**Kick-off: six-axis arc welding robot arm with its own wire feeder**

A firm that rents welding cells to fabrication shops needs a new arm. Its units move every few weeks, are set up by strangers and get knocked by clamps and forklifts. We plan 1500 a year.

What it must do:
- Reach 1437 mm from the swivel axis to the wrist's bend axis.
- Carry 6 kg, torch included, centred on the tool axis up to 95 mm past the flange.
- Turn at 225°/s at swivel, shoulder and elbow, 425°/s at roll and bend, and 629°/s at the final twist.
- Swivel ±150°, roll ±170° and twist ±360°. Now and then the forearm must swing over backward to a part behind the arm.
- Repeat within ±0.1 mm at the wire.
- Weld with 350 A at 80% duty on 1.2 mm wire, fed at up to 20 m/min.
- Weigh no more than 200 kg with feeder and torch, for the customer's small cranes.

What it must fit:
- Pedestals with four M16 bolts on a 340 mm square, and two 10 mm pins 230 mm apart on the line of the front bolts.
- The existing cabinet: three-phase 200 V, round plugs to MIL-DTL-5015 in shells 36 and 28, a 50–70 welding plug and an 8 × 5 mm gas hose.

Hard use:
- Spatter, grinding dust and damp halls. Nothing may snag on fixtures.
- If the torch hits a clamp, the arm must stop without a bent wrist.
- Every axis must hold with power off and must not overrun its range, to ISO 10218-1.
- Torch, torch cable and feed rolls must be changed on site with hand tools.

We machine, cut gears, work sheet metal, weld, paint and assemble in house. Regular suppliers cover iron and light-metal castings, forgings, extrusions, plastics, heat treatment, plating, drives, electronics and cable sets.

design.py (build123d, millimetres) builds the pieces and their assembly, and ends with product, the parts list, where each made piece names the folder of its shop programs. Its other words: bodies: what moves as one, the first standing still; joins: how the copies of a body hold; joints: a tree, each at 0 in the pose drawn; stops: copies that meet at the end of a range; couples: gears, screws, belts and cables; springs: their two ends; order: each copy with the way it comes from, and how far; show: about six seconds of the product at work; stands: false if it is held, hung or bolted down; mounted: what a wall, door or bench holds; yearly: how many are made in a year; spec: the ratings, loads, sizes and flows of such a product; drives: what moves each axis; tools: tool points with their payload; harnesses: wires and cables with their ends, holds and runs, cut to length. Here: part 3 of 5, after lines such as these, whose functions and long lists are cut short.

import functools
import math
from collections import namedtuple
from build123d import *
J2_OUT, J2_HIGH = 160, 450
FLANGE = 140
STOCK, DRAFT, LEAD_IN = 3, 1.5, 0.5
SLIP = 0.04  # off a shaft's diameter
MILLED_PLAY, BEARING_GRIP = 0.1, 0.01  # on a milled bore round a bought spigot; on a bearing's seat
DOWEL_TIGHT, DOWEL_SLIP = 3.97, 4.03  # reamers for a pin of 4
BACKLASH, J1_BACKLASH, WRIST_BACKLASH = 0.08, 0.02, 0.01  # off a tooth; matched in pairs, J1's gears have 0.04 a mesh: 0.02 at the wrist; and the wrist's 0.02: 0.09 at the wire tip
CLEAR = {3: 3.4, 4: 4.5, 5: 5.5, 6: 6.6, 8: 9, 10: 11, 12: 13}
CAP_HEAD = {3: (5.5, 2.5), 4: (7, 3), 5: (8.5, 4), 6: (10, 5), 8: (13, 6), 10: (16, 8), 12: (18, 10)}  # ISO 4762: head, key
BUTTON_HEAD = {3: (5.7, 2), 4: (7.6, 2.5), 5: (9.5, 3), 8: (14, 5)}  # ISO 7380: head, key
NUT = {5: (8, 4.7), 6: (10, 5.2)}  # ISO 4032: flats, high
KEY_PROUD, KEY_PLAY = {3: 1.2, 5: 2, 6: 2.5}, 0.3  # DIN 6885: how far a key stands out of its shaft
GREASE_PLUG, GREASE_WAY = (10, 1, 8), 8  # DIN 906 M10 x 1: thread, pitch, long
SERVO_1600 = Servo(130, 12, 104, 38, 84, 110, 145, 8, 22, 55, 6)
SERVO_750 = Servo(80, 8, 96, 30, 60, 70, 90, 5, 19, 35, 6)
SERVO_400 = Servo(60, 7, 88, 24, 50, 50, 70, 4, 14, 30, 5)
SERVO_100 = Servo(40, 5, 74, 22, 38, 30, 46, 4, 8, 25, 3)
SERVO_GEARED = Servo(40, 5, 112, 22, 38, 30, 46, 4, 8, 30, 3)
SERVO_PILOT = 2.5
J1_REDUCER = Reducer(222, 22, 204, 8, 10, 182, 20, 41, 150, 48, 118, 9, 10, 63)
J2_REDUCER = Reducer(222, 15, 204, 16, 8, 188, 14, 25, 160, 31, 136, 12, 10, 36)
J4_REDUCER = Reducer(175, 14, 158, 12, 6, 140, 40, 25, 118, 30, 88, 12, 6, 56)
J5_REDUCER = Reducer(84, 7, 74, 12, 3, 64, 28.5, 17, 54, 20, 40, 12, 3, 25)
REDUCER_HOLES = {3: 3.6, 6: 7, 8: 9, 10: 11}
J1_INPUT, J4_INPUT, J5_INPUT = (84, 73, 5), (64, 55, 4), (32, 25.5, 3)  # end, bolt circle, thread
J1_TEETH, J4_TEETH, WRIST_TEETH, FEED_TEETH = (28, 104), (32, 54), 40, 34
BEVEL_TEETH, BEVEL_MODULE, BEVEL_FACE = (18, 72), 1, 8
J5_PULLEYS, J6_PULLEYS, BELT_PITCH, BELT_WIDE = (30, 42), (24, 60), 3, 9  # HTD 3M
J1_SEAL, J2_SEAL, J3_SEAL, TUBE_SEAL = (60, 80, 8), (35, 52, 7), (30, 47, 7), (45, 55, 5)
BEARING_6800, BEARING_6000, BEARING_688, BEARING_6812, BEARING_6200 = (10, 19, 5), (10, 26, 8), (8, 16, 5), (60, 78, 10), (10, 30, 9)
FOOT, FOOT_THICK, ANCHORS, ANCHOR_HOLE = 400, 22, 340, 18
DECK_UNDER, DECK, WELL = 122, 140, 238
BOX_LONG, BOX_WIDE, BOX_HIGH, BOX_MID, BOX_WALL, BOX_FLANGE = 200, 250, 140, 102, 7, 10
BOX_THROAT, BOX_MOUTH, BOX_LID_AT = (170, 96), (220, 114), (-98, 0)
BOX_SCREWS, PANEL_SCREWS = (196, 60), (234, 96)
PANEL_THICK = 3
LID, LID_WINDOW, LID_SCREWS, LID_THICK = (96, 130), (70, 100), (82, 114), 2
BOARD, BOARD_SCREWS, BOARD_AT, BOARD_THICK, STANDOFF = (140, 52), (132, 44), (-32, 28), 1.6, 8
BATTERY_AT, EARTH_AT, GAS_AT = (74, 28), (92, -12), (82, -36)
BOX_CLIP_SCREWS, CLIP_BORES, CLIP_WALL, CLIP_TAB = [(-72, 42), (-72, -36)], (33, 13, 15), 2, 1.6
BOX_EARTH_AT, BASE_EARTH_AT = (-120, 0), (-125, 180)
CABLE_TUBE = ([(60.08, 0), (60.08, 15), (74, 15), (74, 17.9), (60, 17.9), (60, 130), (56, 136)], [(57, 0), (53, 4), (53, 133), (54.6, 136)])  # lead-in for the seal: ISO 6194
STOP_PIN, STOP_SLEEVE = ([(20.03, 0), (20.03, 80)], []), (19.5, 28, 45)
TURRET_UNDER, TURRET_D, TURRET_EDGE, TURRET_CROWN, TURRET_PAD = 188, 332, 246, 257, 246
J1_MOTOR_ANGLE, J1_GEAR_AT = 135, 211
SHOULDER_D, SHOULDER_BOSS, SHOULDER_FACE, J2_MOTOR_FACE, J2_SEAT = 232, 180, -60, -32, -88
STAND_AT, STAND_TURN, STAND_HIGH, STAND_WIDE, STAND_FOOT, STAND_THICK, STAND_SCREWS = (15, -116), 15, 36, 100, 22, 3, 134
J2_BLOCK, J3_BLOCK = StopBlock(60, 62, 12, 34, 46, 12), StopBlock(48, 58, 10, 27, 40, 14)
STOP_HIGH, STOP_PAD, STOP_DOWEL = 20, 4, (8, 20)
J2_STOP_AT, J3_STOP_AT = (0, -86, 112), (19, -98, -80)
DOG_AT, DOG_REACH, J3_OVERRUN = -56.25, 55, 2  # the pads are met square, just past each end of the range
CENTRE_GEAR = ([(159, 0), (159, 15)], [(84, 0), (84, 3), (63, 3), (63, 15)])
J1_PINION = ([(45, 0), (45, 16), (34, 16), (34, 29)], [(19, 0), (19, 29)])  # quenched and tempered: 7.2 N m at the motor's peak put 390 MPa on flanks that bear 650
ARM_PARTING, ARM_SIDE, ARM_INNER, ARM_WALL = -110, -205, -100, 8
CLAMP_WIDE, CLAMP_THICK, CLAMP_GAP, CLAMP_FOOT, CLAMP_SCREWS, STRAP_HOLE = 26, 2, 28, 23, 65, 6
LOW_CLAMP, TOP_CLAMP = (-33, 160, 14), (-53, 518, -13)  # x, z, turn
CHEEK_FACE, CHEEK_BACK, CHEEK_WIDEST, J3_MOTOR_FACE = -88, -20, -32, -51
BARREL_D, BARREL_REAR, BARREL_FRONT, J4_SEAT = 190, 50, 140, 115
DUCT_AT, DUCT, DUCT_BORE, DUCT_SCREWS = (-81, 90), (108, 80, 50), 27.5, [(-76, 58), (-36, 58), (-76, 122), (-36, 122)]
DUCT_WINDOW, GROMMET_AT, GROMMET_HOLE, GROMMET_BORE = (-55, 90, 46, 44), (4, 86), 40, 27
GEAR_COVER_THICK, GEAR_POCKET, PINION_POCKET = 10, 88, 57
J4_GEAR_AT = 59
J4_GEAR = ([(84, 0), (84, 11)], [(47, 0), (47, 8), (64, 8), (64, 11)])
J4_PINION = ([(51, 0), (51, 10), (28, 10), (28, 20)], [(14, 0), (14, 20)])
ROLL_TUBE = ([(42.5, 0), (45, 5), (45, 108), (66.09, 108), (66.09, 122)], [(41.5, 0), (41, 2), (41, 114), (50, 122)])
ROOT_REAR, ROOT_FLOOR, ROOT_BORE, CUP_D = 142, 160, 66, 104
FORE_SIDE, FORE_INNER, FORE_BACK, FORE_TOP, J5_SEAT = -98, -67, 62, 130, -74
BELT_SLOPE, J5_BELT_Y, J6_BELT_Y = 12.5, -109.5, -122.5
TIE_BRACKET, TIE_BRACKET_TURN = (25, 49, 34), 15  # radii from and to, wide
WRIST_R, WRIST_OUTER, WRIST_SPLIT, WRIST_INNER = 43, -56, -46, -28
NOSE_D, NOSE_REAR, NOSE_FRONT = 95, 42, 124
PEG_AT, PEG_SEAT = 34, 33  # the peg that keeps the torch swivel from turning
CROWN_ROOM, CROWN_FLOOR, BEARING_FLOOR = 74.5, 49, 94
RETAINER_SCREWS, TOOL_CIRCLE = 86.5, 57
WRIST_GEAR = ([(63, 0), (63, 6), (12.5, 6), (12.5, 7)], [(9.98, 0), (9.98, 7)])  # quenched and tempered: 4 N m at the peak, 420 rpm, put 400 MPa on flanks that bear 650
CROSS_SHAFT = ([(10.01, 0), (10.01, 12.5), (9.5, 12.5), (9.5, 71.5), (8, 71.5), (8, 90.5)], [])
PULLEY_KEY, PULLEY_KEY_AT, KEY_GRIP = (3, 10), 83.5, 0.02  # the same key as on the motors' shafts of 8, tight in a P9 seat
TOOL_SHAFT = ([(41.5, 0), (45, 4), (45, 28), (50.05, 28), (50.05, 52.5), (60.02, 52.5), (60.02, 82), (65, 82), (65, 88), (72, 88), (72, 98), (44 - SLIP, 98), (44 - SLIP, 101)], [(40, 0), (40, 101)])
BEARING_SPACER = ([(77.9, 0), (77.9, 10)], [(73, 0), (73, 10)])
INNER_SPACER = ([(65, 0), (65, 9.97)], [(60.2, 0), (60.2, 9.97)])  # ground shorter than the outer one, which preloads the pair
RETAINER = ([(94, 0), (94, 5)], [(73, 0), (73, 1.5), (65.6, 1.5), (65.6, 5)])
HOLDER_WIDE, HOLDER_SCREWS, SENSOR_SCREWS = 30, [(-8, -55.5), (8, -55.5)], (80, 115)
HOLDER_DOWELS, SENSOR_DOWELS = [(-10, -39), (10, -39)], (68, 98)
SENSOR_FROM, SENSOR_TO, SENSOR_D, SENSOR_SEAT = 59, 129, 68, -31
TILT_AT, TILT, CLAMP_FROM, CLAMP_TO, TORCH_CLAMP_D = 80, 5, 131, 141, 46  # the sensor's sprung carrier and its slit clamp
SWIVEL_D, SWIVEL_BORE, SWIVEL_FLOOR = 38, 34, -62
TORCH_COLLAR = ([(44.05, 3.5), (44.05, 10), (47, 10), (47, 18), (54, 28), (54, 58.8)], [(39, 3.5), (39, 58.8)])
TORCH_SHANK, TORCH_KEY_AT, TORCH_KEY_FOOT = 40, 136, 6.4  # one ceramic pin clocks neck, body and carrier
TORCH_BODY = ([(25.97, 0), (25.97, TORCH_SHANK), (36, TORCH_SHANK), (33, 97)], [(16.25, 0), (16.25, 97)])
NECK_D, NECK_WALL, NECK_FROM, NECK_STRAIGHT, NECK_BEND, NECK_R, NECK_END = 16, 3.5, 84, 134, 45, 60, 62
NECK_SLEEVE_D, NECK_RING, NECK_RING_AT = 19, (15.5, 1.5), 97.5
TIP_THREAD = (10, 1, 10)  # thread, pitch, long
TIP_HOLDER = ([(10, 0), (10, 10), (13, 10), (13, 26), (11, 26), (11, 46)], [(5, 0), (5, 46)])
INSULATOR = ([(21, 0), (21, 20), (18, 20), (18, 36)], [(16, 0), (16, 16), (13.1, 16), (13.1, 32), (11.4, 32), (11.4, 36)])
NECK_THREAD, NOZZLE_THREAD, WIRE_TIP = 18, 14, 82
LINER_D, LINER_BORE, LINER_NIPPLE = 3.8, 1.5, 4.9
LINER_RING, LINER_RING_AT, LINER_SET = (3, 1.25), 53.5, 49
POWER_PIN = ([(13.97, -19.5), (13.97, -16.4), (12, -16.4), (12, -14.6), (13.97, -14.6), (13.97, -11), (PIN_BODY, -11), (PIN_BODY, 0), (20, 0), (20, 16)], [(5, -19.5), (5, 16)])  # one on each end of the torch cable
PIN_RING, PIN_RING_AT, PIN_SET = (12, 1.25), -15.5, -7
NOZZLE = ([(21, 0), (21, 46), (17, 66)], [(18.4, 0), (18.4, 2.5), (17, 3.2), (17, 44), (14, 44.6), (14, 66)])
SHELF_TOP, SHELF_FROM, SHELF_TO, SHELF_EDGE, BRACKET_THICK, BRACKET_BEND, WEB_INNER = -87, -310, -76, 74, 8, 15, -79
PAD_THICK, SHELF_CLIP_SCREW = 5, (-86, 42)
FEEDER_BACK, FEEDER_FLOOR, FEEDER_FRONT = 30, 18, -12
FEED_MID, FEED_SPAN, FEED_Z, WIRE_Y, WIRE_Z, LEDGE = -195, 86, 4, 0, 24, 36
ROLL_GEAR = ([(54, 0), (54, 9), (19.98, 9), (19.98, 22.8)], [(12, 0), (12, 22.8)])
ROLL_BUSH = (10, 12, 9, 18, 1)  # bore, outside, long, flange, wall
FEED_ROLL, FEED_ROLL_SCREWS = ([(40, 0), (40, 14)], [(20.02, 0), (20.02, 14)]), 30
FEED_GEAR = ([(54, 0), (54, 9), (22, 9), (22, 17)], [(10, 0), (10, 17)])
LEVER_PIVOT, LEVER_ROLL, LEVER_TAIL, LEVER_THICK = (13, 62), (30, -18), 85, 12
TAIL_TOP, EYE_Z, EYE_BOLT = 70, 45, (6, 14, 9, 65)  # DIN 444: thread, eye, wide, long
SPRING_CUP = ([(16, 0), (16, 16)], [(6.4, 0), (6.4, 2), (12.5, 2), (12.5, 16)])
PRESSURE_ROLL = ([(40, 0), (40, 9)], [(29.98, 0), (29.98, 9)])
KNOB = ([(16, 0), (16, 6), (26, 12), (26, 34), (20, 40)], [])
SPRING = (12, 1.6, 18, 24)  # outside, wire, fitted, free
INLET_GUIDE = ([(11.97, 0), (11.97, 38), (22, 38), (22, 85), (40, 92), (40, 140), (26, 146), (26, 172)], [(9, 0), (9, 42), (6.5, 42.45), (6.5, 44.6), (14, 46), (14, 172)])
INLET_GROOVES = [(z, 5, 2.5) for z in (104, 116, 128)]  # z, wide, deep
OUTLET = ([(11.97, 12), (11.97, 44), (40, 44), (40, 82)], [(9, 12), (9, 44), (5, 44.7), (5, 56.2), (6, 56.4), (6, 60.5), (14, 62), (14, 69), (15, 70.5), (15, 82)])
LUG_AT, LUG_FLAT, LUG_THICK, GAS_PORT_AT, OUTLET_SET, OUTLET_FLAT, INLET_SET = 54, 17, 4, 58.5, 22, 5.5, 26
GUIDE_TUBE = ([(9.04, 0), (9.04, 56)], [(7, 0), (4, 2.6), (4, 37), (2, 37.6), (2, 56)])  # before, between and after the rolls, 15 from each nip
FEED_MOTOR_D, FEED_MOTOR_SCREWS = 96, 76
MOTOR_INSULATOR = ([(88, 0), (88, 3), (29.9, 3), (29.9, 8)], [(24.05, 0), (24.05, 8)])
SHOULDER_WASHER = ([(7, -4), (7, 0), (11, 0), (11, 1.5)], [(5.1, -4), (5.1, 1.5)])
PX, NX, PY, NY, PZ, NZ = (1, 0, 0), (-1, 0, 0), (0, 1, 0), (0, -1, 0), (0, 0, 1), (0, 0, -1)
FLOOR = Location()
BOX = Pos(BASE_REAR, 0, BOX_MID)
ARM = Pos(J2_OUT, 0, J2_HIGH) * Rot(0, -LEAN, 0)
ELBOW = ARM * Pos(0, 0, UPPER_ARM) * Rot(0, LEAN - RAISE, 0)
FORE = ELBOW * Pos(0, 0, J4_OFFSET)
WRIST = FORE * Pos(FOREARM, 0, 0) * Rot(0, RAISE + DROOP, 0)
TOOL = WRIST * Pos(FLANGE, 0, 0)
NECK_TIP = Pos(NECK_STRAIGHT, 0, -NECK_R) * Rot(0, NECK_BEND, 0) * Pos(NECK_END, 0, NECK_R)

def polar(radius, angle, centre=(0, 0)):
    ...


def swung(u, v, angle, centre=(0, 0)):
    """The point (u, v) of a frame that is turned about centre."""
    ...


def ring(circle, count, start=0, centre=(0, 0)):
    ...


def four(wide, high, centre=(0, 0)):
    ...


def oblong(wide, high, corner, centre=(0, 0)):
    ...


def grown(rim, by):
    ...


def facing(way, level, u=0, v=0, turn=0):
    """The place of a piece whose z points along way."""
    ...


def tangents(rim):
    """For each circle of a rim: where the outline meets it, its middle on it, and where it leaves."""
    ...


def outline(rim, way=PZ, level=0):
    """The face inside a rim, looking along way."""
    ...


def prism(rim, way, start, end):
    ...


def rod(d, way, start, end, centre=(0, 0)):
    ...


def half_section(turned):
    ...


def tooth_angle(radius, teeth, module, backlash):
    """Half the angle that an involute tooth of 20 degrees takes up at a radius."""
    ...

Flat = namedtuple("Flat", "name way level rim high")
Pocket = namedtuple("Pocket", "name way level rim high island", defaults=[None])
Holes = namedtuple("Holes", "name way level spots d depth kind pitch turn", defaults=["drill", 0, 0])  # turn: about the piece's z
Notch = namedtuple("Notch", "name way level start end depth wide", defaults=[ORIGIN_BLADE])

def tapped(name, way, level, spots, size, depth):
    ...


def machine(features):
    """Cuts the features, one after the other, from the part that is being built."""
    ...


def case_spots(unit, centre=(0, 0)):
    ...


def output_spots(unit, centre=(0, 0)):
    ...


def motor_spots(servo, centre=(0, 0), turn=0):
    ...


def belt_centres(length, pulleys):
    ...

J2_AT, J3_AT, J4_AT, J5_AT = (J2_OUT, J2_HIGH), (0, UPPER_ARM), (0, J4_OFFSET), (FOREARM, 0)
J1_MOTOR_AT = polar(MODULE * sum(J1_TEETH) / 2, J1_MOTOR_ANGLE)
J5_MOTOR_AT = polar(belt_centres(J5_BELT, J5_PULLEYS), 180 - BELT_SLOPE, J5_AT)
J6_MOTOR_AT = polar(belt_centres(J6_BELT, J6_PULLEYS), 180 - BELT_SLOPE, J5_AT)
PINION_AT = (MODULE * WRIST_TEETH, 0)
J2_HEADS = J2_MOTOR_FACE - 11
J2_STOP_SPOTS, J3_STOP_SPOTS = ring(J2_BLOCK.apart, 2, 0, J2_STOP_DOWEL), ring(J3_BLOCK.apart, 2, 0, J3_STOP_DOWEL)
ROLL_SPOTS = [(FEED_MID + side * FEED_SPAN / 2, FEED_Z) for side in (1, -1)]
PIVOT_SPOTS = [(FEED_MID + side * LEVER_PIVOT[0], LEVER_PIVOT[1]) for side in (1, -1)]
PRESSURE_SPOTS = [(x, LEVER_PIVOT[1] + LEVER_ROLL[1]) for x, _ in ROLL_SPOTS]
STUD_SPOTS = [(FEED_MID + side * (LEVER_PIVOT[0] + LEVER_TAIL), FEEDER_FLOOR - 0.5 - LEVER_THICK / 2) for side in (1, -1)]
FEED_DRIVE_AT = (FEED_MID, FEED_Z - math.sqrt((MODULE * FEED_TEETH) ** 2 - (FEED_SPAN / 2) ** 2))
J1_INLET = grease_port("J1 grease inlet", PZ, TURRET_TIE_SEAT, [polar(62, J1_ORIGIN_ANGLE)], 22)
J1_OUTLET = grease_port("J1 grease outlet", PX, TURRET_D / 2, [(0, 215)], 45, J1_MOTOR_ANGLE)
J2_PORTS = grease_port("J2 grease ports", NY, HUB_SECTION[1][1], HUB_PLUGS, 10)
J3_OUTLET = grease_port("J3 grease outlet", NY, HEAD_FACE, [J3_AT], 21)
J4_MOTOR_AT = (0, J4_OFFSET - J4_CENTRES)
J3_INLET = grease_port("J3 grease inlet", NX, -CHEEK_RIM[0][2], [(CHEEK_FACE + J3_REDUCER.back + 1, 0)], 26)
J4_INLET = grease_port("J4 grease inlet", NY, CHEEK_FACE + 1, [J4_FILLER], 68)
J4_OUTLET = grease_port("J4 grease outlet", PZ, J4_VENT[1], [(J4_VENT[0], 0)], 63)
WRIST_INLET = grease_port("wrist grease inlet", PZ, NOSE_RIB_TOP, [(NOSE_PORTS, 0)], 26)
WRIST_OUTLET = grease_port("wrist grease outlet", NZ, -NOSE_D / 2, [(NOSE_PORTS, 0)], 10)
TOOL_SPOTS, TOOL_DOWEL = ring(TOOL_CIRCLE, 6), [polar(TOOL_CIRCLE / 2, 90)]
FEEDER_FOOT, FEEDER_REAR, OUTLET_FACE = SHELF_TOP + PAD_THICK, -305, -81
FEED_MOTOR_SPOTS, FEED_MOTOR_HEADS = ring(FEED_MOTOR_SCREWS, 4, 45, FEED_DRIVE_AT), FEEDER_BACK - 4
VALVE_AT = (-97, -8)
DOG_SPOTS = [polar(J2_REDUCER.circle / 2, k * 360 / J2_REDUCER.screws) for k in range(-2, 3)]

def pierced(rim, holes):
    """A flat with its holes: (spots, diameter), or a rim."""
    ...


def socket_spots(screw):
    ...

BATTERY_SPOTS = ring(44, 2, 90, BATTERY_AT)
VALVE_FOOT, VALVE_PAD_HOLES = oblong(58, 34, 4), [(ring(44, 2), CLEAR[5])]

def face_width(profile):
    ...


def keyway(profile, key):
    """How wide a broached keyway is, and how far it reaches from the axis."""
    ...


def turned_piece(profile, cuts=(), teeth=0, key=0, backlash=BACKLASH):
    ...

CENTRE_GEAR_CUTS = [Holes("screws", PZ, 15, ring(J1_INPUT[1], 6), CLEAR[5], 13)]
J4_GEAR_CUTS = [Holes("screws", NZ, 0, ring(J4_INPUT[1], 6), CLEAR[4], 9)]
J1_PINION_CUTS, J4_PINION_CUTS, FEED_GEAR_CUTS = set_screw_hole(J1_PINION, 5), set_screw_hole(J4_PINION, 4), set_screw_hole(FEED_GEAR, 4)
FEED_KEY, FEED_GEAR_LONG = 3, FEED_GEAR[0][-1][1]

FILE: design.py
FEED_KEYWAY = [Notch("keyway", PZ, FEED_GEAR_LONG, (2, 0), (keyway(FEED_GEAR, FEED_KEY)[1], 0), FEED_GEAR_LONG + 0.3, FEED_KEY)]
KEY_ENDS = ring(PULLEY_KEY[1] - PULLEY_KEY[0], 2, 90, (0, PULLEY_KEY_AT))
KEYSEAT = Notch("keyseat", PX, CROSS_SHAFT[0][-1][0] / 2, *KEY_ENDS, PULLEY_KEY[0] - KEY_PROUD[PULLEY_KEY[0]], PULLEY_KEY[0])
CROSS_SHAFT_CUTS = [KEYSEAT]
TOOL_FACE = FLANGE - NOSE_REAR
TOOL_SHAFT_CUTS = [tapped("tool screws", PZ, TOOL_FACE, TOOL_SPOTS, 5, 8), Holes("dowel", PZ, TOOL_FACE, TOOL_DOWEL, DOWEL_SLIP, 6, "ream"), Notch("J6 origin", PZ, TOOL_FACE, (-38, 0), (-35.5, 0), 10.2)]
RETAINER_CUTS = [Holes("screws", PZ, 5, ring(RETAINER_SCREWS, 6, 30), CLEAR[3], 5.5), Notch("J6 origin", PZ, 5, (-49, 0), (-36, 0), 1)]
NOZZLE_CUTS = [tapped("insulator", NZ, 0, [(0, 0)], 18, NOZZLE_THREAD + 4)]
TORCH_BODY_CUTS = [Holes("key pin", NY, -13, [(0, TORCH_KEY_AT - CLAMP_TO + TORCH_SHANK)], DOWEL_SLIP, 6, "ream")]
NECK_CUTS = [Holes("key pin", NZ, -NECK_D / 2, [(TORCH_KEY_AT - NECK_FROM, 0)], 4, NECK_D / 2 - TORCH_KEY_FOOT)]
ROLL_GEAR_CUTS = [tapped("roll screws", NZ, 0, ring(FEED_ROLL_SCREWS, 3), 3, 10)]
FEED_ROLL_CUTS = [Holes("screws", NZ, 0, ring(FEED_ROLL_SCREWS, 3), CLEAR[3], 15)]
MOTOR_INSULATOR_CUTS = [Holes("screws", NZ, 0, ring(FEED_MOTOR_SCREWS, 4, 45), CLEAR[5], 4)]
KNOB_CUTS = [tapped("stud", NZ, 0, [(0, 0)], 6, 26)]
TIP_HOLDER_CUTS = [tapped("contact tip", PZ, 46, [(0, 0)], 6, 9), Holes("gas ports", PX, 5.5, [(0, 32)], 2, 12)]
TIP_HOLDER_FLATS = [Notch("spanner flat", PZ, 46, (-8, y), (8, y), 6, 3) for y in (-6, 6)]
ROLL_BACK = FEEDER_FLOOR - 1
WIRE_GROOVE = (ROLL_BACK - face_width(ROLL_GEAR) - WIRE_Y, 60, 1.5)  # z, angle, deep: wire of 1.2 lies on its flanks, 0.3 proud


def make_centre_gear():
    return turned_piece(CENTRE_GEAR, CENTRE_GEAR_CUTS, J1_TEETH[1], backlash=J1_BACKLASH)


def make_j1_pinion():
    return turned_piece(J1_PINION, J1_PINION_CUTS, J1_TEETH[0], SERVO_750.key, J1_BACKLASH)


def make_j4_gear():
    return turned_piece(J4_GEAR, J4_GEAR_CUTS, J4_TEETH[1])


def make_j4_pinion():
    return turned_piece(J4_PINION, J4_PINION_CUTS, J4_TEETH[0], SERVO_400.key)


def make_wrist_gear():
    return turned_piece(WRIST_GEAR, (), WRIST_TEETH, backlash=WRIST_BACKLASH)


def make_feed_gear():
    return turned_piece(FEED_GEAR, FEED_KEYWAY + FEED_GEAR_CUTS, FEED_TEETH)


def make_roll_gear():
    return turned_piece(ROLL_GEAR, ROLL_GEAR_CUTS, FEED_TEETH)


def make_feed_roll():
    z, angle, deep = WIRE_GROOVE
    root = (WIRE_Z - FEED_Z - deep, z)
    with BuildPart() as roll:
        add(turned_piece(FEED_ROLL, FEED_ROLL_CUTS))
        with BuildSketch(Plane.XZ):
            Polygon(root, polar(2 * deep, -angle / 2, root), polar(2 * deep, angle / 2, root), align=None)
        revolve(axis=Axis.Z, mode=Mode.SUBTRACT)
    return roll.part


def make_guide_tube():
    return turned_piece(GUIDE_TUBE)


def make_spring_cup():
    return turned_piece(SPRING_CUP)


def make_motor_insulator():
    return turned_piece(MOTOR_INSULATOR, MOTOR_INSULATOR_CUTS)


def make_stop_pin():
    return turned_piece(STOP_PIN)


def make_inner_spacer():
    return turned_piece(INNER_SPACER)


def make_cable_tube():
    return turned_piece(CABLE_TUBE)


def make_roll_tube():
    return turned_piece(ROLL_TUBE)


def make_cross_shaft():
    return turned_piece(CROSS_SHAFT, CROSS_SHAFT_CUTS)


def make_tool_flange_shaft():
    return turned_piece(TOOL_SHAFT, TOOL_SHAFT_CUTS)


def make_bearing_spacer():
    return turned_piece(BEARING_SPACER)


def make_bearing_retainer():
    return turned_piece(RETAINER, RETAINER_CUTS)


def make_torch_collar():
    return turned_piece(TORCH_COLLAR)


def make_torch_body():
    return turned_piece(TORCH_BODY, TORCH_BODY_CUTS)


def make_tip_holder():
    return turned_piece(TIP_HOLDER, TIP_HOLDER_FLATS + TIP_HOLDER_CUTS)


def make_nozzle_insulator():
    return turned_piece(INSULATOR)


def make_gas_nozzle():
    return turned_piece(NOZZLE, NOZZLE_CUTS)


def make_pressure_roll():
    return turned_piece(PRESSURE_ROLL)


def make_tension_knob():
    return turned_piece(KNOB, KNOB_CUTS)


def make_inlet_guide():
    with BuildPart() as guide:
        add(turned_piece(INLET_GUIDE))
        with BuildSketch(Plane.XZ):
            for z, wide, deep in INLET_GROOVES:
                with Locations((max(INLET_GUIDE[0])[0] / 2, z)):
                    Rectangle(2 * deep, wide)
        revolve(axis=Axis.Z, mode=Mode.SUBTRACT)
    return guide.part


OUTLET_R, OUTLET_END = OUTLET[0][-1][0] / 2, OUTLET[0][-1][1]
OUTLET_CUTS = [
    Flat("lug flat", NX, -LUG_FLAT, oblong(40, 60, 0, (0, LUG_AT)), 3),
    Pocket("set screw flat", NX, -OUTLET_FLAT, oblong(20, 9, 3.5, (0, OUTLET_SET)), 1),
    tapped("lug screw", NX, -LUG_FLAT, [(0, LUG_AT)], 8, 10),
    tapped("liner set screw", PY, OUTLET_R, [(0, LINER_SET)], 4, OUTLET_R - 0.5),
    tapped("power pin screw", PY, OUTLET_R, [(0, OUTLET_END + PIN_SET)], 8, 17),
    tapped("gas inlet", PX, OUTLET_R, [(0, GAS_PORT_AT)], 5, 8),
    Holes("gas way", PX, OUTLET_R, [(0, GAS_PORT_AT)], 3, OUTLET_R),
]


def make_feeder_outlet():
    return turned_piece(OUTLET, OUTLET_CUTS)


def swan_neck(outside, bore, start, last):
    with BuildPart() as neck:
        with BuildLine(Plane.XZ):
            run = Line((start, 0), (NECK_STRAIGHT, 0))
            bend = JernArc(run @ 1, run % 1, NECK_R, -NECK_BEND)
            Line(bend @ 1, bend @ 1 + (bend % 1) * last)
        with BuildSketch(Plane.YZ.offset(start)):
            Circle(outside / 2)
            Circle(bore / 2, mode=Mode.SUBTRACT)
        sweep()
    return neck.part


def make_torch_neck():
    with BuildPart() as neck:
        add(swan_neck(NECK_D, NECK_D - 2 * NECK_WALL, 0, NECK_END))
        add(rod(TIP_THREAD[0], PX, -TIP_THREAD[2] - 2, 1).moved(NECK_TIP), mode=Mode.SUBTRACT)
        machine(NECK_CUTS)
    return neck.part


# ================================================================ bought units
UP, DOWN = (Align.CENTER, Align.CENTER, Align.MIN), (Align.CENTER, Align.CENTER, Align.MAX)
PLUGS = {"Mega-Fit 2x3": (19, 13.6, 11.5), "Mini-Fit 2x3": (14.4, 10.2, 9.5), "Micro-Fit 2x3": (10.5, 7.5, 6.5)}  # sockets: wide, high, deep
ROUND_PLUGS = {"M23 6": (28, 12.5, 6), "M17 7": (21, 10.5, 7), "M12 8": (15, 9.5, 8)}  # sealed metal sockets: across, deep, pins
SOCKET_COLLAR = 5


def servo_sockets(servo):
    """The mouths of a motor's power and encoder sockets: sealed ones, but for the motors inside the forearm."""
    if servo.square < SERVO_400.square:
        return {"Mini-Fit 2x3": facing(PY, servo.square / 2, 0, 12 - servo.body), "Micro-Fit 2x3": facing(PY, servo.encoder_d / 2 + 1, 0, -servo.body - servo.encoder / 2)}
    return {"M23 6" if servo is SERVO_1600 else "M17 7": facing(PY, servo.square / 2 + SOCKET_COLLAR, 0, 18 - servo.body),
            "M12 8": facing(PY, servo.encoder_d / 2 + 1 + SOCKET_COLLAR, 0, -servo.body - servo.encoder / 2)}

def sink_socket(plug, mouth):
    """A socket in the unit that is being built."""
    if plug in ROUND_PLUGS:
        across, deep, pins = ROUND_PLUGS[plug]
        add(rod(across + 3, PZ, -SOCKET_COLLAR - 1, 0).moved(mouth))
        add(rod(across, PZ, -deep, 0).moved(mouth), mode=Mode.SUBTRACT)
        add([rod(1.5, PZ, -deep, -1, p).moved(mouth) for p in [(0, 0), *ring(across / 2, pins - 1)]])
    else:
        add(prism(oblong(*PLUGS[plug][:2], 0), PZ, -PLUGS[plug][2], 0).moved(mouth), mode=Mode.SUBTRACT)


def shaft_key(shaft, key, end, long):
    return prism(oblong(shaft / 2 + KEY_PROUD[key], key, 0, ((shaft / 2 + KEY_PROUD[key]) / 2, 0)), PZ, end - long, end)


def key_room(shaft, key, start, end):
    return shaft_key(shaft + 2 * KEY_PLAY, key, end, end - start)


@functools.cache
def make_servo_case(servo):
    relief = CAP_HEAD[servo.screw][0] / 2 + 0.8
    corner = servo.circle / 2 / math.sqrt(2) - relief
    with BuildPart() as case:
        extrude(outline(oblong(servo.square, servo.square, servo.square / 8)), -servo.flange)
        with BuildSketch(Plane.XY.offset(-servo.flange)):
            Rectangle(servo.square, servo.square)
            with Locations(*four(2 * corner + 60, 2 * corner + 60)):
                RectangleRounded(60, 60, relief, mode=Mode.SUBTRACT)
        extrude(amount=servo.flange - servo.body)
        with Locations((0, 0, -servo.body)):
            Cylinder(servo.encoder_d / 2, servo.encoder, align=DOWN)
            Box(20, servo.encoder_d / 2 + 1, servo.encoder, align=(Align.CENTER, Align.MIN, Align.MAX))
        Cylinder(servo.pilot / 2, SERVO_PILOT, align=UP)
        with Locations(*motor_spots(servo)):
            Hole(CLEAR[servo.screw] / 2, servo.flange + 0.1)
        with Locations((0, 0, 10 - servo.body)):
            Cylinder(servo.shaft / 2 + 0.05, servo.body, align=UP, mode=Mode.SUBTRACT)
        for plug, mouth in servo_sockets(servo).items():
            sink_socket(plug, mouth)
    return case.part


@functools.cache
def make_servo_shaft(servo):
    with BuildPart() as shaft:
        add(rod(servo.shaft, PZ, 10.1 - servo.body, servo.reach))
        chamfer(shaft.edges().sort_by(Axis.Z)[-1], LEAD_IN)
        add(shaft_key(servo.shaft, servo.key, servo.reach - 2, min(22, 2 * servo.shaft)))
        if servo.shaft > SERVO_400.shaft:
            add(rod(6, PZ, servo.reach - 15, servo.reach), mode=Mode.SUBTRACT)
    return shaft.part


def output_depth(unit):
    return 2 * unit.out_screw + 1


def make_reducer_case(unit, closed=False):
    inside = [(unit.bore, -unit.back), (unit.bore, 2), (unit.output + 0.2, 2)] if closed else [(unit.output + 0.2, -unit.back)]
    outside = [(unit.body - SLIP, -unit.back), (unit.body - SLIP, 0), (unit.flange, 0), (unit.flange, unit.thick), (unit.body, unit.thick), (unit.body, unit.front)]
    with BuildPart() as case:
        revolve(half_section((outside, [*inside, (unit.output + 0.2, unit.front)])), Axis.Z)
        with Locations(*(ring(unit.circle, unit.screws) if unit is J5_REDUCER else case_spots(unit))):
            Hole(REDUCER_HOLES[unit.screw] / 2)
    return case.part


def make_reducer_output(unit, closed=False, sleeve=0):
    low = 2.1 if closed else -unit.back
    inside = [(sleeve + 0.2, low), (sleeve + 0.2, -8.1), (sleeve + 8.2, -8.1), (sleeve + 8.2, 0.1), (unit.bore, 0.1)] if sleeve else [(unit.bore, low)]
    with BuildPart() as output:
        revolve(half_section(([(unit.output - SLIP, low), (unit.output - SLIP, unit.face)], [*inside, (unit.bore, unit.face)])), Axis.Z)
        add([rod(unit.out_screw, PZ, unit.face - output_depth(unit), unit.face, p) for p in output_spots(unit)], mode=Mode.SUBTRACT)
    return output.part


def input_end(unit):
    return -unit.back - {J1_REDUCER: 6, J4_REDUCER: 8, J5_REDUCER: 7}[unit]


def make_reducer_input(unit, end, bore):
    d, circle, thread = end
    low, top = input_end(unit), 0 if unit is J1_REDUCER else unit.face - 0.5
    stem = [(d, -8), (d + 8, -8), (d + 8, top)] if unit is J1_REDUCER else [(d, -unit.back - 0.2), (unit.bore - 0.2, -unit.back - 0.2), (unit.bore - 0.2, top)]
    with BuildPart() as shaft:
        revolve(half_section(([(d, low), *stem], [(bore, low), (bore, top)])), Axis.Z)
        add([rod(thread, PZ, low, low + INPUT_THREAD[thread], p) for p in ring(circle, 6)], mode=Mode.SUBTRACT)
    return shaft.part


INPUT_THREAD = {3: 6, 4: 7, 5: 10}
J2_INPUT_GEAR, J3_INPUT_GEAR = (J2_SEAL[0], 6, 83), (J3_SEAL[0], 5, 53)  # diameter; from and to, off the motor's face


def make_input_gear(servo, size):
    d, start, end = size
    with BuildPart() as gear:
        revolve(half_section(([(d, start), (d, end - 14), (d - 12, end - 12), (d - 12, end)], [(servo.shaft, start), (servo.shaft, servo.reach), (CLEAR[6], servo.reach), (CLEAR[6], end)])), Axis.Z)
        add(key_room(servo.shaft, servo.key, start, servo.reach), mode=Mode.SUBTRACT)
    return gear.part


def bevel_wheel(teeth, mate, hub, bore):
    """A straight bevel gear with its apex at the origin."""
    cone = math.atan2(teeth, mate)
    far, virtual = BEVEL_MODULE * math.hypot(teeth, mate) / 2, teeth / math.cos(cone)
    toe = 1 - BEVEL_FACE / far

    def heel(height):
        return far * math.sin(cone) + height * math.cos(cone), far * math.cos(cone) - height * math.sin(cone)

    flank = []
    for height in (-1.5, -0.6, 0, 0.5, 0.95):
        radius = BEVEL_MODULE * (virtual / 2 + height)
        along, across = polar(radius, tooth_angle(radius, virtual, BEVEL_MODULE, WRIST_BACKLASH))
        r, z = heel(along - BEVEL_MODULE * virtual / 2)
        flank.append(Vector(r, across, z))
    big = flank + [Vector(p.X, -p.Y, p.Z) for p in flank[::-1]]
    tooth = Solid.make_loft([Wire.make_polygon([p * share for p in big]) for share in (toe + 0.003, 0.997)], True)
    (r, z), (back_r, back_z) = heel(-1.25 * BEVEL_MODULE), heel(-3 * BEVEL_MODULE)
    front = z * toe if not bore else BEARING_FLOOR - 24 - PINION_AT[0]
    blank = [(bore / 2, front), (r * toe, z * toe), (r, z), (back_r, back_z), *((d / 2, back_z if h is None else h) for d, h in hub), (bore / 2, hub[-1][1])]
    with BuildPart() as wheel:
        revolve(Face(Wire.make_polygon([(x, 0, h) for x, h in blank])), Axis.Z)
        add([tooth.moved(Rot(0, 0, 360 * k / teeth)) for k in range(teeth)], clean=False)
    return wheel.part


def make_bevel_pinion():
    return bevel_wheel(*BEVEL_TEETH, [(12, 39), (10.01, 39), (10.01, 2 * BEARING_6000[2] - WRIST_SPLIT)], 0)


def make_crown_wheel():
    return bevel_wheel(*BEVEL_TEETH[::-1], [(63, 15), (63, BEARING_FLOOR - PINION_AT[0])], 50)


BELT_BACK, BELT_LAND, BELT_TOOTH, PULLEY_WIDE = 0.8, 0.38, 1.15, 12


def pitch_radius(teeth):
    return teeth * BELT_PITCH / (2 * math.pi)


def pulley_blank(teeth):
    r = pitch_radius(teeth) - BELT_LAND
    with BuildPart() as pulley:
        with BuildSketch():
            Circle(r)
            with PolarLocations(r - 0.3, teeth, 1):
                Circle(0.95, mode=Mode.SUBTRACT)
        extrude(amount=PULLEY_WIDE)
        with Locations((0, 0, 0), (0, 0, PULLEY_WIDE - 1)):
            Cylinder(r + 2, 1, align=UP)
    return pulley.part


def make_motor_pulley(teeth):
    with BuildPart() as pulley:
        add(pulley_blank(teeth))
        add(rod(16, PZ, PULLEY_WIDE, PULLEY_WIDE + 7))
        Hole(SERVO_100.shaft / 2)
        add([rod(4, PY, 0, 8, (0, PULLEY_WIDE + 3.5)), key_room(SERVO_100.shaft, SERVO_100.key, 0, PULLEY_WIDE + 7)], mode=Mode.SUBTRACT)
    return pulley.part


def make_j5_pulley():
    with BuildPart() as pulley:
        add(pulley_blank(J5_PULLEYS[1]))
        add([rod(J5_INPUT[0], PZ, 0, 6), rod(14, PZ, 6, 7), rod(BEARING_688[1] - BEARING_GRIP, PZ, 7, PULLEY_WIDE)], mode=Mode.SUBTRACT)
        with Locations(*[(*p, PULLEY_WIDE) for p in ring(J5_INPUT[1], 6)]):
            CounterBoreHole(CLEAR[3] / 2, 3, 3)
    return pulley.part


def make_j6_pulley():
    with BuildPart() as pulley:
        add(pulley_blank(J6_PULLEYS[1]))
        add(rod(10.4, PZ, -1, 0))
        Hole(4)
        add([rod(4, PY, 0, 30, (0, PULLEY_WIDE / 2)), key_room(8, PULLEY_KEY[0], -1, PULLEY_WIDE)], mode=Mode.SUBTRACT)
    return pulley.part


def make_belt(length, pulleys):
    """Round the large pulley at the origin and the small one on +x; the teeth of the free runs are drawn."""
    centres, (small, large) = belt_centres(length, pulleys), map(pitch_radius, pulleys)
    line = [(0, 0, large), (centres, 0, small)]
    slope = math.asin((large - small) / centres)
    land = (large - BELT_LAND) / math.cos(slope)
    (top, middle, bottom), far = tangents(grown(line, -BELT_LAND))
    run = [(x + dx, land - (x + dx) * math.tan(slope) - drop) for x in range(15, int(centres) - 12, BELT_PITCH) for dx, drop in ((-1, 0), (-0.5, BELT_TOOTH), (0.5, BELT_TOOTH), (1, 0))]
    runs = [Wire.make_polygon(points, close=False) for points in ([top, *run, far[2]], [bottom, *((x, -y) for x, y in run), far[0]])]
    inside = Wire([*runs[0].edges(), Edge.make_three_point_arc(*far), *runs[1].edges(), Edge.make_three_point_arc(top, middle, bottom)])
    with BuildPart() as belt:
        extrude(Face(outline(grown(line, BELT_BACK)).outer_wire(), [inside]), BELT_WIDE, dir=PZ, clean=False)
    return belt.part


@functools.cache
def make_ring(bore, outside, wide):
    with BuildPart() as part:
        Cylinder(outside / 2, wide, align=UP)
        Hole(bore / 2)
    return part.part


def make_inner_ring(size):
    return make_ring(size[0], size[0] + 0.32 * (size[1] - size[0]), size[2])


def make_outer_ring(size):
    return make_ring(size[0] + 0.32 * (size[1] - size[0]) + 0.1, *size[1:])


@functools.cache
def make_seal(size):
    a, b, w = size[0] / 2, size[1] / 2, size[2]
    with BuildPart() as seal:
        with BuildSketch(Plane.XZ):
            Polygon((a + 0.8, 0), (b, 0), (b, w), (b - 1.5, w), (b - 1.5, 1.5), (a + 2, 1.5), (a + 2, w - 1), (a + 0.6, w - 1), (a, w - 1.6), (a, w - 2), align=None)
        revolve(axis=Axis.Z)
    return seal.part


@functools.cache
def make_screw(standard, d, length):
    """ISO 4762 cap screw, ISO 7380 button screw or ISO 4026 set screw."""
    head, key = {"ISO4762": CAP_HEAD, "ISO7380": BUTTON_HEAD}.get(standard, {d: (d, d / 2)})[d]
    top = {"ISO4762": d, "ISO7380": 0.55 * d}.get(standard, 0)
    crown = {"ISO4762": [(head / 2, 0, 0), (head / 2, 0.9 * d, 0), (head / 2 - 0.1 * d, d, 0)], "ISO7380": [(head / 2, 0, 0), (head / 2, 0.1 * d, 0), (0.38 * head, 0.4 * d, 0), (0.62 * key, top, 0)]}.get(standard, [])
    with BuildPart() as screw:
        revolve(outline([(0, -length, 0), (0.4 * d, -length, 0), (d / 2, 0.1 * d - length, 0), (d / 2, 0, 0), *crown, (0, top, 0)], NY), Axis.Z)
        with BuildSketch(Plane.XY.offset(top)):
            RegularPolygon(key / 2, 6, major_radius=False)
        extrude(amount=-0.4 * d, mode=Mode.SUBTRACT)
    return screw.part


@functools.cache
def make_nut(d):
    flats, high = NUT[d]
    with BuildPart() as nut:
        with BuildSketch():
            RegularPolygon(flats / 2, 6, major_radius=False)
        extrude(amount=high)
        Hole(d / 2)
    return nut.part


@functools.cache
def make_shoulder_screw(d, length, thread):
    with BuildPart() as screw:
        revolve(half_section(([(thread, -10), (thread, 0), (d - 0.03, 0), (d - 0.03, length), (1.6 * d, length), (1.6 * d, length + 0.7 * d)], [])), Axis.Z)
        with BuildSketch(Plane.XY.offset(length + 0.7 * d)):
            RegularPolygon(d / 4, 6, major_radius=False)
        extrude(amount=-0.4 * d, mode=Mode.SUBTRACT)
    return screw.part


@functools.cache
def make_pin(d, length):
    return turned_piece(([(d, min(length, 0)), (d, max(length, 0))], []))


@functools.cache
def make_stop_pad():
    with BuildPart() as pad:
        Box(STOP_HIGH, STOP_HIGH, STOP_PAD, align=UP)
        chamfer(pad.edges().group_by(Axis.Z)[-1], LEAD_IN)
    return pad.part


@functools.cache
def make_grease_plug():
    size, pitch, long = GREASE_PLUG
    with BuildPart() as plug:
        Cylinder(size / 2, long, align=DOWN)
        chamfer(plug.faces().filter_by(Axis.Z).edges(), 0.6 * pitch)
        with BuildSketch():
            RegularPolygon(size / 4, 6, major_radius=False)
        extrude(amount=-long / 2, mode=Mode.SUBTRACT)
    return plug.part


def make_pulley_key():
    wide, long = PULLEY_KEY
    with BuildPart() as key:
        with BuildSketch():
            SlotOverall(long, wide + KEY_GRIP)
        extrude(amount=wide)
        chamfer(key.faces().filter_by(Axis.Z).edges(), 0.2)
    return key.part


@functools.cache
def make_roll_bush():
    bore, outside, long, flange, wall = ROLL_BUSH
    with BuildPart() as bush:
        with Locations((0, 0, wall - long)):
            Cylinder(outside / 2, long, align=UP)
        chamfer(bush.edges().filter_by(GeomType.CIRCLE).sort_by(Axis.Z)[0], 0.6, 0.6 * math.tan(math.radians(20)), reference=bush.faces().filter_by(GeomType.CYLINDER)[0])
        Cylinder(flange / 2, wall, align=UP)
        Cylinder(bore / 2, 3 * long, mode=Mode.SUBTRACT)
        fillet(bush.edges().filter_by(GeomType.CIRCLE).group_by(Axis.Z)[-1].sort_by(SortBy.RADIUS)[0], 0.9 * wall)
        with Locations((0, -flange / 2, 0)):
            Box(0.2, flange, 3 * long, mode=Mode.SUBTRACT)  # the joint of the rolled strip
    return bush.part


@functools.cache
def make_shoulder_washer():
    return turned_piece(SHOULDER_WASHER)


@functools.cache
def make_eye_bolt():
    size, eye, wide, long = EYE_BOLT
    with BuildPart() as bolt:
        add([rod(eye, PY, -wide / 2, wide / 2), rod(size, PZ, 0, long)])
        add(rod(size, PY, -wide, wide), mode=Mode.SUBTRACT)
    return bolt.part


@functools.cache
def make_power_pin():
    return turned_piece(POWER_PIN)


def make_cable_liner():
    """Its coned nipple and its length in the power pin; the rest runs on inside the torch cable and the swivel, up to the neck's liner"""
    start, nipple, end = OUTLET[1][1][1], LINER_RING_AT + 2.5, OUTLET_END + POWER_PIN[0][-1][1] - 1
    groove = [(LINER_NIPPLE, LINER_RING_AT - 0.9), (LINER_RING[0], LINER_RING_AT - 0.9), (LINER_RING[0], LINER_RING_AT + 0.9), (LINER_NIPPLE, LINER_RING_AT + 0.9)]
    return turned_piece(([(LINER_NIPPLE, start), *groove, (LINER_NIPPLE, nipple), (LINER_D, nipple), (LINER_D, end)], [(3, start), (LINER_BORE, start + 3), (LINER_BORE, end)]))


@functools.cache
def make_o_ring(size):
    with BuildPart() as seal:
        Torus(sum(size) / 2, size[1] / 2)
    return seal.part


def make_neck_sleeve():
    return swan_neck(NECK_SLEEVE_D, NECK_D, CLAMP_TO - TORCH_SHANK + TORCH_BODY[0][-1][1] - NECK_FROM, NECK_END - 16)


def make_neck_liner():
    with BuildPart() as liner:
        add(swan_neck(LINER_D, LINER_BORE, TILT_AT - NECK_FROM, NECK_END + 28.9))
        add(rod(LINER_NIPPLE, PX, 23.5, 27).cut(rod(LINER_D - 1, PX, 23, 28)).moved(NECK_TIP))
    return liner.part


def make_contact_tip():
    return turned_piece(([(6, -7), (6, 0), (8, 0), (8, 22), (4, 32)], [(1.4, -7), (1.4, 32)]))


@functools.cache
def make_insulating_bush():
    return turned_piece(([(16, -2), (16, 0), (9, 0), (9, 10)], [(6.2, -2), (6.2, 10)]))


def clip_eye(bore):
    return bore / 2 + CLIP_WALL + 11, 0, bore / 2 + CLIP_WALL


def make_cable_clip(bore):
    x, _, z = clip_eye(bore)
    with BuildPart() as clip:
        extrude(pierced([(0, 0, 7.5), (x, -7.5, 0), (x, 7.5, 0)], [([(0, 0)], CLEAR[6])]), CLIP_TAB)
        add(rod(2 * z, PY, -7.5, 7.5, (x, z)))
        add(rod(bore, PY, -7.5, 7.5, (x, z)), mode=Mode.SUBTRACT)
    return clip.part


def make_grommet():
    waist = GROMMET_HOLE + 0.2
    barb = [(GROMMET_HOLE - 1, -12), (GROMMET_HOLE + 1.6, -9), (waist, -9)]
    return turned_piece(([*barb, (waist, 0), (GROMMET_HOLE + 6, 0), (GROMMET_HOLE + 6, 4)], [(GROMMET_BORE + 8, -12), (GROMMET_BORE, -3), (GROMMET_BORE, 4)]))


def make_gas_fitting():
    return turned_piece(([(5, -5), (5, 0), (10, 0), (10, 16)], [(2.5, -5), (2.5, 16)]))


UNION_THREAD, UNION_TAIL = 9, 22


def make_gas_union():
    return turned_piece(([(13, -24), (13, 0), (6, 0), (6, UNION_THREAD), (5.2, UNION_THREAD + 1), (5.2, UNION_TAIL)], [(3, -24), (3, UNION_TAIL)]))


SOCKET_TAIL = 16


def make_panel_socket(size):
    with BuildPart() as socket:
        extrude(pierced(oblong(size.flange, size.flange, 4), [(four(size.screws, size.screws), CLEAR[size.screw])]), -3)
        add([rod(size.barrel, PZ, -22, 0), rod(size.tail, PZ, 0, SOCKET_TAIL)])
        add(rod(size.barrel - 5, PZ, -22, -8), mode=Mode.SUBTRACT)
        with Locations((0, size.barrel / 2 - 2.5, -15)):
            Box(3, 3, 14)  # key
    return socket.part


def make_battery():
    with BuildPart() as pack:
        extrude(pierced(oblong(20, 52, 4), [(ring(44, 2, 90), CLEAR[3])]), 2)
        extrude(outline(oblong(33, 17, 6, (0, 8.5)), PX), 27, both=True)
    return pack.part


@functools.cache
def make_standoff():
    with BuildPart() as post:
        with BuildSketch():
            RegularPolygon(2.75, 6, major_radius=False)
        extrude(amount=STANDOFF)
        Cylinder(1.5, 4, align=DOWN)
        add(rod(3, PZ, 2, STANDOFF), mode=Mode.SUBTRACT)
    return post.part


def make_encoder_board():
    with BuildPart() as board:
        extrude(pierced(oblong(*BOARD, 0), [(four(*BOARD_SCREWS), 3.2)]), BOARD_THICK)
    return board.part


FEED_MOTOR_LONG = 70
FEED_MOTOR_SOCKET, VALVE_SOCKET, VALVE_PORTS = facing(NZ, -FEED_MOTOR_LONG - SOCKET_COLLAR), facing(PZ, 41 + SOCKET_COLLAR, 0, -40), [facing(PZ, 40), facing(PX, 15, 0, 22)]


def make_feed_motor():
    with BuildPart() as motor:
        revolve(half_section(([(40, -FEED_MOTOR_LONG), (40, -56), (FEED_MOTOR_D, -52), (FEED_MOTOR_D, -26), (88, -26), (88, 0), (24, 0), (24, 4)], [])), Axis.Z)
        add([rod(10.1, PZ, -40, 4), *(rod(5, PZ, -12, 0, p) for p in ring(FEED_MOTOR_SCREWS, 4, 45))], mode=Mode.SUBTRACT)
        sink_socket("M17 7", FEED_MOTOR_SOCKET)
    return motor.part


def make_feed_motor_shaft():
    with BuildPart() as shaft:
        add([rod(10, PZ, -39.9, 33), shaft_key(10, FEED_KEY, 32, 16)])
    return shaft.part


def make_gas_valve():
    with BuildPart() as valve:
        extrude(pierced(VALVE_FOOT, [(ring(44, 2), 7.2)]), 4)
        Box(30, 30, 40, align=UP)
        add([rod(38, NY, -15, -74, (0, 22)), rod(42, NY, -74, -80, (0, 22))])  # coil
        add(prism(oblong(20, 20, 2), PZ, -9, 0.5 - SOCKET_COLLAR).moved(VALVE_SOCKET))
        sink_socket("M12 8", VALVE_SOCKET)
        with Locations(*VALVE_PORTS):
            Cylinder(2.5, 7, align=DOWN, mode=Mode.SUBTRACT)
        add([rod(3, PZ, 19, 40), rod(2.5, PX, 0, 15, (0, 22))], mode=Mode.SUBTRACT)
    return valve.part


# The torch mount is one bought unit. Its carrier tilts against a spring and opens the contact; its swivel stands still with the wrist while J6 turns.
SENSOR_THREAD, CLAMP_SCREW_AT = 10.5, (TORCH_KEY_AT, 17)


def make_shock_sensor():
    with BuildPart() as sensor:
        add(rod(SENSOR_D, PX, SENSOR_FROM, SENSOR_TO))
        chamfer(sensor.edges().filter_by(GeomType.CIRCLE), 4)
        split(bisect_by=Plane.XY.offset(SENSOR_SEAT))
        with Locations((TILT_AT, 0, 0)):
            Sphere(14.05, mode=Mode.SUBTRACT)
        add([rod(24.05, PX, SENSOR_FROM, SENSOR_FROM + 5), rod(5, PX, SENSOR_FROM, TILT_AT), rod(24.6, PX, TILT_AT, TILT_AT + 13), rod(40.75, PX, TILT_AT + 13, SENSOR_TO)], mode=Mode.SUBTRACT)
        add([rod(6, PZ, SENSOR_SEAT, SENSOR_SEAT + 13, (x, 0)) for x in SENSOR_SCREWS], mode=Mode.SUBTRACT)
        add([rod(DOWEL_SLIP, PZ, SENSOR_SEAT, SENSOR_SEAT + 6, (x, 0)) for x in SENSOR_DOWELS], mode=Mode.SUBTRACT)
    return sensor.part


def make_sensor_carrier():
    with BuildPart() as carrier:
        with Locations((TILT_AT, 0, 0)):
            Sphere(14)
        add([rod(22, PX, TILT_AT, TILT_AT + 15), rod(32, PX, TILT_AT + 15, CLAMP_FROM + 0.5), rod(TORCH_CLAMP_D, PX, CLAMP_FROM + 0.5, CLAMP_TO)])
        add([rod(8, PX, SENSOR_FROM, NECK_FROM), rod(NECK_D + 0.03, PX, NECK_FROM - 0.5, CLAMP_TO), rod(26, PX, CLAMP_TO - TORCH_SHANK - 0.5, CLAMP_TO)], mode=Mode.SUBTRACT)
        chamfer(carrier.edges().group_by(Axis.X)[-1], LEAD_IN)
        add(rod(NECK_D + 2.4, PX, NECK_RING_AT - 1, NECK_RING_AT + 1), mode=Mode.SUBTRACT)
        add(prism([(TORCH_KEY_AT - 1, 0, DOWEL_SLIP / 2), (CLAMP_TO + 1, 0, DOWEL_SLIP / 2)], PZ, -17, 0), mode=Mode.SUBTRACT)  # keyway
        add(prism(oblong(50, 1.5, 0, (CLAMP_TO, 0)), PZ, 0, TORCH_CLAMP_D), mode=Mode.SUBTRACT)  # slit
        add([rod(4, PY, 0, 20, CLAMP_SCREW_AT), rod(CLEAR[4], PY, -7, 0, CLAMP_SCREW_AT), rod(7.4, PY, -25, -7, CLAMP_SCREW_AT)], mode=Mode.SUBTRACT)
    return carrier.part


def make_torch_swivel():
    peg = PEG_AT - FLANGE
    outside = [(SWIVEL_D, peg - 6), (SWIVEL_D, SENSOR_FROM - 0.1), (24, SENSOR_FROM - 0.1), (24, SENSOR_FROM + 4.95)]
    bore = [(SWIVEL_BORE, peg - 6), (SWIVEL_BORE, SWIVEL_FLOOR), (15, SWIVEL_FLOOR), (15, SWIVEL_FLOOR + 11.5), (14, SWIVEL_FLOOR + 13), (14, SWIVEL_FLOOR + 20), (5, SWIVEL_FLOOR + 24), (5, SENSOR_FROM + 4.95)]
    tongue = prism([(0, peg, 5.8), (0, 0, 5.8)], PX, 0, SWIVEL_D)
    with BuildPart() as swivel:
        revolve(half_section((outside, bore)), Axis.Z)
        add(rod(SWIVEL_D + 2, PZ, peg - 7, -TOOL_FACE).cut(tongue), mode=Mode.SUBTRACT)
        add([rod(5.05, PX, 0, SWIVEL_D, (0, peg)), rod(8, PY, 0, SWIVEL_D, (0, SWIVEL_FLOOR - PIN_SET))], mode=Mode.SUBTRACT)
    return swivel.part


def make_pressure_spring():
    return make_ring(SPRING[0] - 2 * SPRING[1], SPRING[0], SPRING[2])


# ================================================================ where the units stand
PANEL = BOX * facing(PX, -BOX_LONG - PANEL_THICK)
STAND = facing(PZ, TURRET_PAD, *STAND_AT, STAND_TURN)
CLAMPS = [STAND * Pos(0, 0, STAND_HIGH + STAND_THICK), ARM * facing(NY, ARM_SIDE, *LOW_CLAMP), ARM * facing(NY, ARM_SIDE, *TOP_CLAMP)]
DUCT_PLACE = ELBOW * facing(PX, BARREL_FRONT, *DUCT_AT)
COVER_REAR = BARREL_REAR - GEAR_COVER_THICK
REDUCERS = {1: facing(NZ, TURRET_UNDER), 2: ARM * facing(PY, J2_SEAT), 3: ELBOW * facing(NY, CHEEK_FACE), 4: FORE * facing(PX, J4_SEAT), 5: FORE * facing(PY, J5_SEAT, *J5_AT)}
OUTPUTS = {1: REDUCERS[1], 2: facing(PY, J2_SEAT, *J2_AT), 3: ARM * facing(NY, CHEEK_FACE, *J3_AT), 4: REDUCERS[4], 5: WRIST * facing(PY, J5_SEAT)}
SHAFTS = {1: facing(NZ, TURRET_PAD, *J1_MOTOR_AT), 2: facing(NY, J2_MOTOR_FACE, *J2_AT), 3: ELBOW * facing(NY, J3_MOTOR_FACE), 4: ELBOW * facing(PX, COVER_REAR, *J4_MOTOR_AT),
          5: FORE * facing(NY, FORE_SIDE, *J5_MOTOR_AT), 6: FORE * facing(NY, FORE_SIDE, *J6_MOTOR_AT)}
MOTORS = {k: SHAFTS[k] * Rot(0, 0, turn) for k, turn in {1: 45, 2: 90, 3: 90, 4: 180, 5: 180, 6: 180}.items()}
SERVOS = {1: SERVO_750, 2: SERVO_1600, 3: SERVO_750, 4: SERVO_400, 5: SERVO_100, 6: SERVO_GEARED}
J1_PINION_PLACE = facing(PZ, J1_GEAR_AT, *J1_MOTOR_AT)
J4_PINION_PLACE = ELBOW * facing(NX, J4_GEAR_AT + 10, *J4_MOTOR_AT)
J5_DRIVER = FORE * facing(NY, J5_BELT_Y + PULLEY_WIDE / 2, *J5_MOTOR_AT)
J6_DRIVER = FORE * facing(PY, J6_BELT_Y - PULLEY_WIDE / 2, *J6_MOTOR_AT)
J5_DRIVEN = FORE * facing(NY, J5_BELT_Y + PULLEY_WIDE / 2, *J5_AT)
J6_DRIVEN = WRIST * facing(NY, J6_BELT_Y + PULLEY_WIDE / 2)
WRIST_GEAR_Y = WRIST_SPLIT + 7
SMALL_BEARINGS = [WRIST * facing(NY, WRIST_SPLIT), *(WRIST * facing(NY, WRIST_SPLIT - k * BEARING_6000[2], *PINION_AT) for k in (1, 0))]
TOOL_BEARINGS = [WRIST * facing(PX, x) for x in (NOSE_FRONT - BEARING_6812[2], BEARING_FLOOR)]
STOPS = {J2_BLOCK: Pos(J2_OUT, 0, J2_HIGH) * Pos(*J2_STOP_AT), J3_BLOCK: ELBOW * Pos(*J3_STOP_AT) * Rot(0, 180, 0)}
STOP_PADS = [place * facing(way, way[0] * size.wide / 2, STOP_HIGH / 2, STOP_HIGH / 2) for size, place in STOPS.items() for way in (PX, NX)]
GREASE_PLUGS = [frame * Rot(0, 0, port.turn) * facing(port.way, port.level, *p) * Pos(0, 0, -1) for frame, (port, *_) in (
    (FLOOR, J1_INLET), (FLOOR, J1_OUTLET), (ARM, J2_PORTS), (ARM, J3_OUTLET), (ELBOW, J3_INLET), (ELBOW, J4_INLET), (ELBOW, J4_OUTLET), (WRIST, WRIST_INLET), (WRIST, WRIST_OUTLET)) for p in port.spots]
FEED_MOTOR = FORE * facing(NY, FEEDER_BACK + face_width(MOTOR_INSULATOR), *FEED_DRIVE_AT)
ROLL_FACE = FEEDER_FLOOR - 0.5
FEED_GEAR_PLACE = FORE * facing(NY, ROLL_FACE, *FEED_DRIVE_AT)
FEED_ROLLS = [FORE * facing(NY, ROLL_BACK, x, z, 2 * math.degrees(math.atan2(z - FEED_DRIVE_AT[1], x - FEED_MID)) + 180 / FEED_TEETH) for x, z in ROLL_SPOTS]
LEVERS = [FORE * facing(NY, ROLL_FACE, *PIVOT_SPOTS[0]), FORE * facing(PY, ROLL_FACE - LEVER_THICK, *PIVOT_SPOTS[1], 180)]
PRESSURE_ROLLS = [FORE * facing(NY, ROLL_FACE - LEVER_THICK - 1, *p) for p in PRESSURE_SPOTS]
EYES, CUPS = ([FORE * facing(PZ, z, *p) for p in STUD_SPOTS] for z in (EYE_Z, TAIL_TOP))
SPRINGS = [place * Pos(0, 0, SPRING_CUP[1][1][1]) for place in CUPS]
OUTLET_PLACE = FORE * facing(PX, OUTLET_FACE - 44, WIRE_Y, WIRE_Z)
GAS_FITTING = OUTLET_PLACE * facing(PX, OUTLET_R, 0, GAS_PORT_AT)
POWER_PINS = [OUTLET_PLACE * Pos(0, 0, OUTLET_END), TOOL * facing(NX, SWIVEL_FLOOR, turn=180)]
VALVE = FORE * facing(PY, FEEDER_BACK + PAD_THICK, *VALVE_AT)
SHOULDER_WASHERS = [*(FORE * facing(NY, FEED_MOTOR_HEADS, *p) for p in FEED_MOTOR_SPOTS), *(VALVE * Pos(*p, 4) for p in ring(44, 2))]
CLIPS = {"Harness clip": BOX * facing(PZ, BOX_WALL - BOX_HIGH / 2, *BOX_CLIP_SCREWS[0], -90), "Welding cable clip": BOX * facing(PZ, BOX_WALL - BOX_HIGH / 2, *BOX_CLIP_SCREWS[1], -90),
         "Feeder clip": FORE * facing(PZ, SHELF_TOP, *SHELF_CLIP_SCREW, 90)}
GROMMET = ELBOW * facing(NX, BARREL_REAR, *GROMMET_AT)
TIE_PLACE = FORE * facing(PX, ROOT_FLOOR, turn=TIE_BRACKET_TURN)
BOARD_PLACE = PANEL * Pos(*BOARD_AT, PANEL_THICK + STANDOFF)

Screws = namedtuple("Screws", "body standard d length places")


def screws(body, d, length, frame, way, level, spots, standard="ISO4762"):
    return Screws(body, standard, d, length, [frame * facing(way, level, *p) for p in spots])


def set_screw(body, d, length, frame, tip, z):
    return screws(body, d, length, frame, PY, tip + length, [(0, z)], "ISO4026")


UNDER_DOG = [swung(*p, DOG_AT) for p in DOG_SPOTS]
SCREWS = {
    "Box screw": screws("base", 6, 20, BOX, NX, -BOX_FLANGE, four(*BOX_SCREWS)),
    "Panel screw": screws("base", 4, 10, PANEL, NZ, 0, four(*PANEL_SCREWS)),
    "Socket screw": screws("base", 3, 6, PANEL, NZ, -3, socket_spots(3)),
    "Power socket screw": screws("base", 4, 8, PANEL, NZ, -3, socket_spots(4)),

    "Battery screw": screws("base", 3, 5, PANEL, PZ, PANEL_THICK + 2, BATTERY_SPOTS),
    "Board screw": screws("base", 3, 6, BOARD_PLACE, PZ, BOARD_THICK, four(*BOARD_SCREWS)),
    "Earth screw": screws("base", 5, 10, PANEL, PZ, PANEL_THICK, [EARTH_AT]),
    "Box earth screw": screws("base", 5, 8, BOX, PZ, BOX_WALL - BOX_HIGH / 2, [BOX_EARTH_AT]),
    "Base earth screw": screws("base", 8, 12, FLOOR, PZ, FOOT_THICK - 2, [BASE_EARTH_AT]),
    "Box lid screw": screws("base", 4, 10, BOX, PZ, BOX_HIGH / 2 + 1 + LID_THICK, four(*LID_SCREWS, BOX_LID_AT), "ISO7380"),
    "J1 carrier screw": screws("base", 10, 35, FLOOR, NZ, DECK_UNDER, output_spots(J1_REDUCER)),
    "J1 case screw": screws("turret", 10, 40, FLOOR, NZ, TURRET_UNDER - J1_REDUCER.thick, case_spots(J1_REDUCER)),
    "Centre gear screw": screws("J1 input", 5, 20, FLOOR, PZ, J1_GEAR_AT + 15, ring(J1_INPUT[1], 6)),
    "J1 motor screw": screws("turret", 5, 16, MOTORS[1], NZ, -SERVO_750.flange, motor_spots(SERVO_750)),
    "J1 set screw": set_screw("J1 rotor", 5, 8, J1_PINION_PLACE, SERVO_750.shaft / 2, 22.5),
    "Stand screw": screws("turret", 5, 12, STAND, PZ, STAND_THICK, ring(STAND_SCREWS, 2)),
    "Turret clamp screw": screws("turret", 5, 12, CLAMPS[0], PZ, CLAMP_THICK, ring(CLAMP_SCREWS, 2)),
    "J2 stop screw": screws("turret", J2_BLOCK.screw, 30, FLOOR, PZ, J2_HIGH + J2_STOP_AT[2] + J2_BLOCK.under, J2_STOP_SPOTS),
    "J2 carrier screw": screws("turret", 10, 30, FLOOR, PY, J2_HEADS, output_spots(J2_REDUCER, J2_AT)),
    "J2 case screw": screws("upper arm", 8, 35, ARM, PY, J2_SEAT + J2_REDUCER.thick, [p for p in case_spots(J2_REDUCER) if min(math.dist(p, q) for q in UNDER_DOG) > 1]),
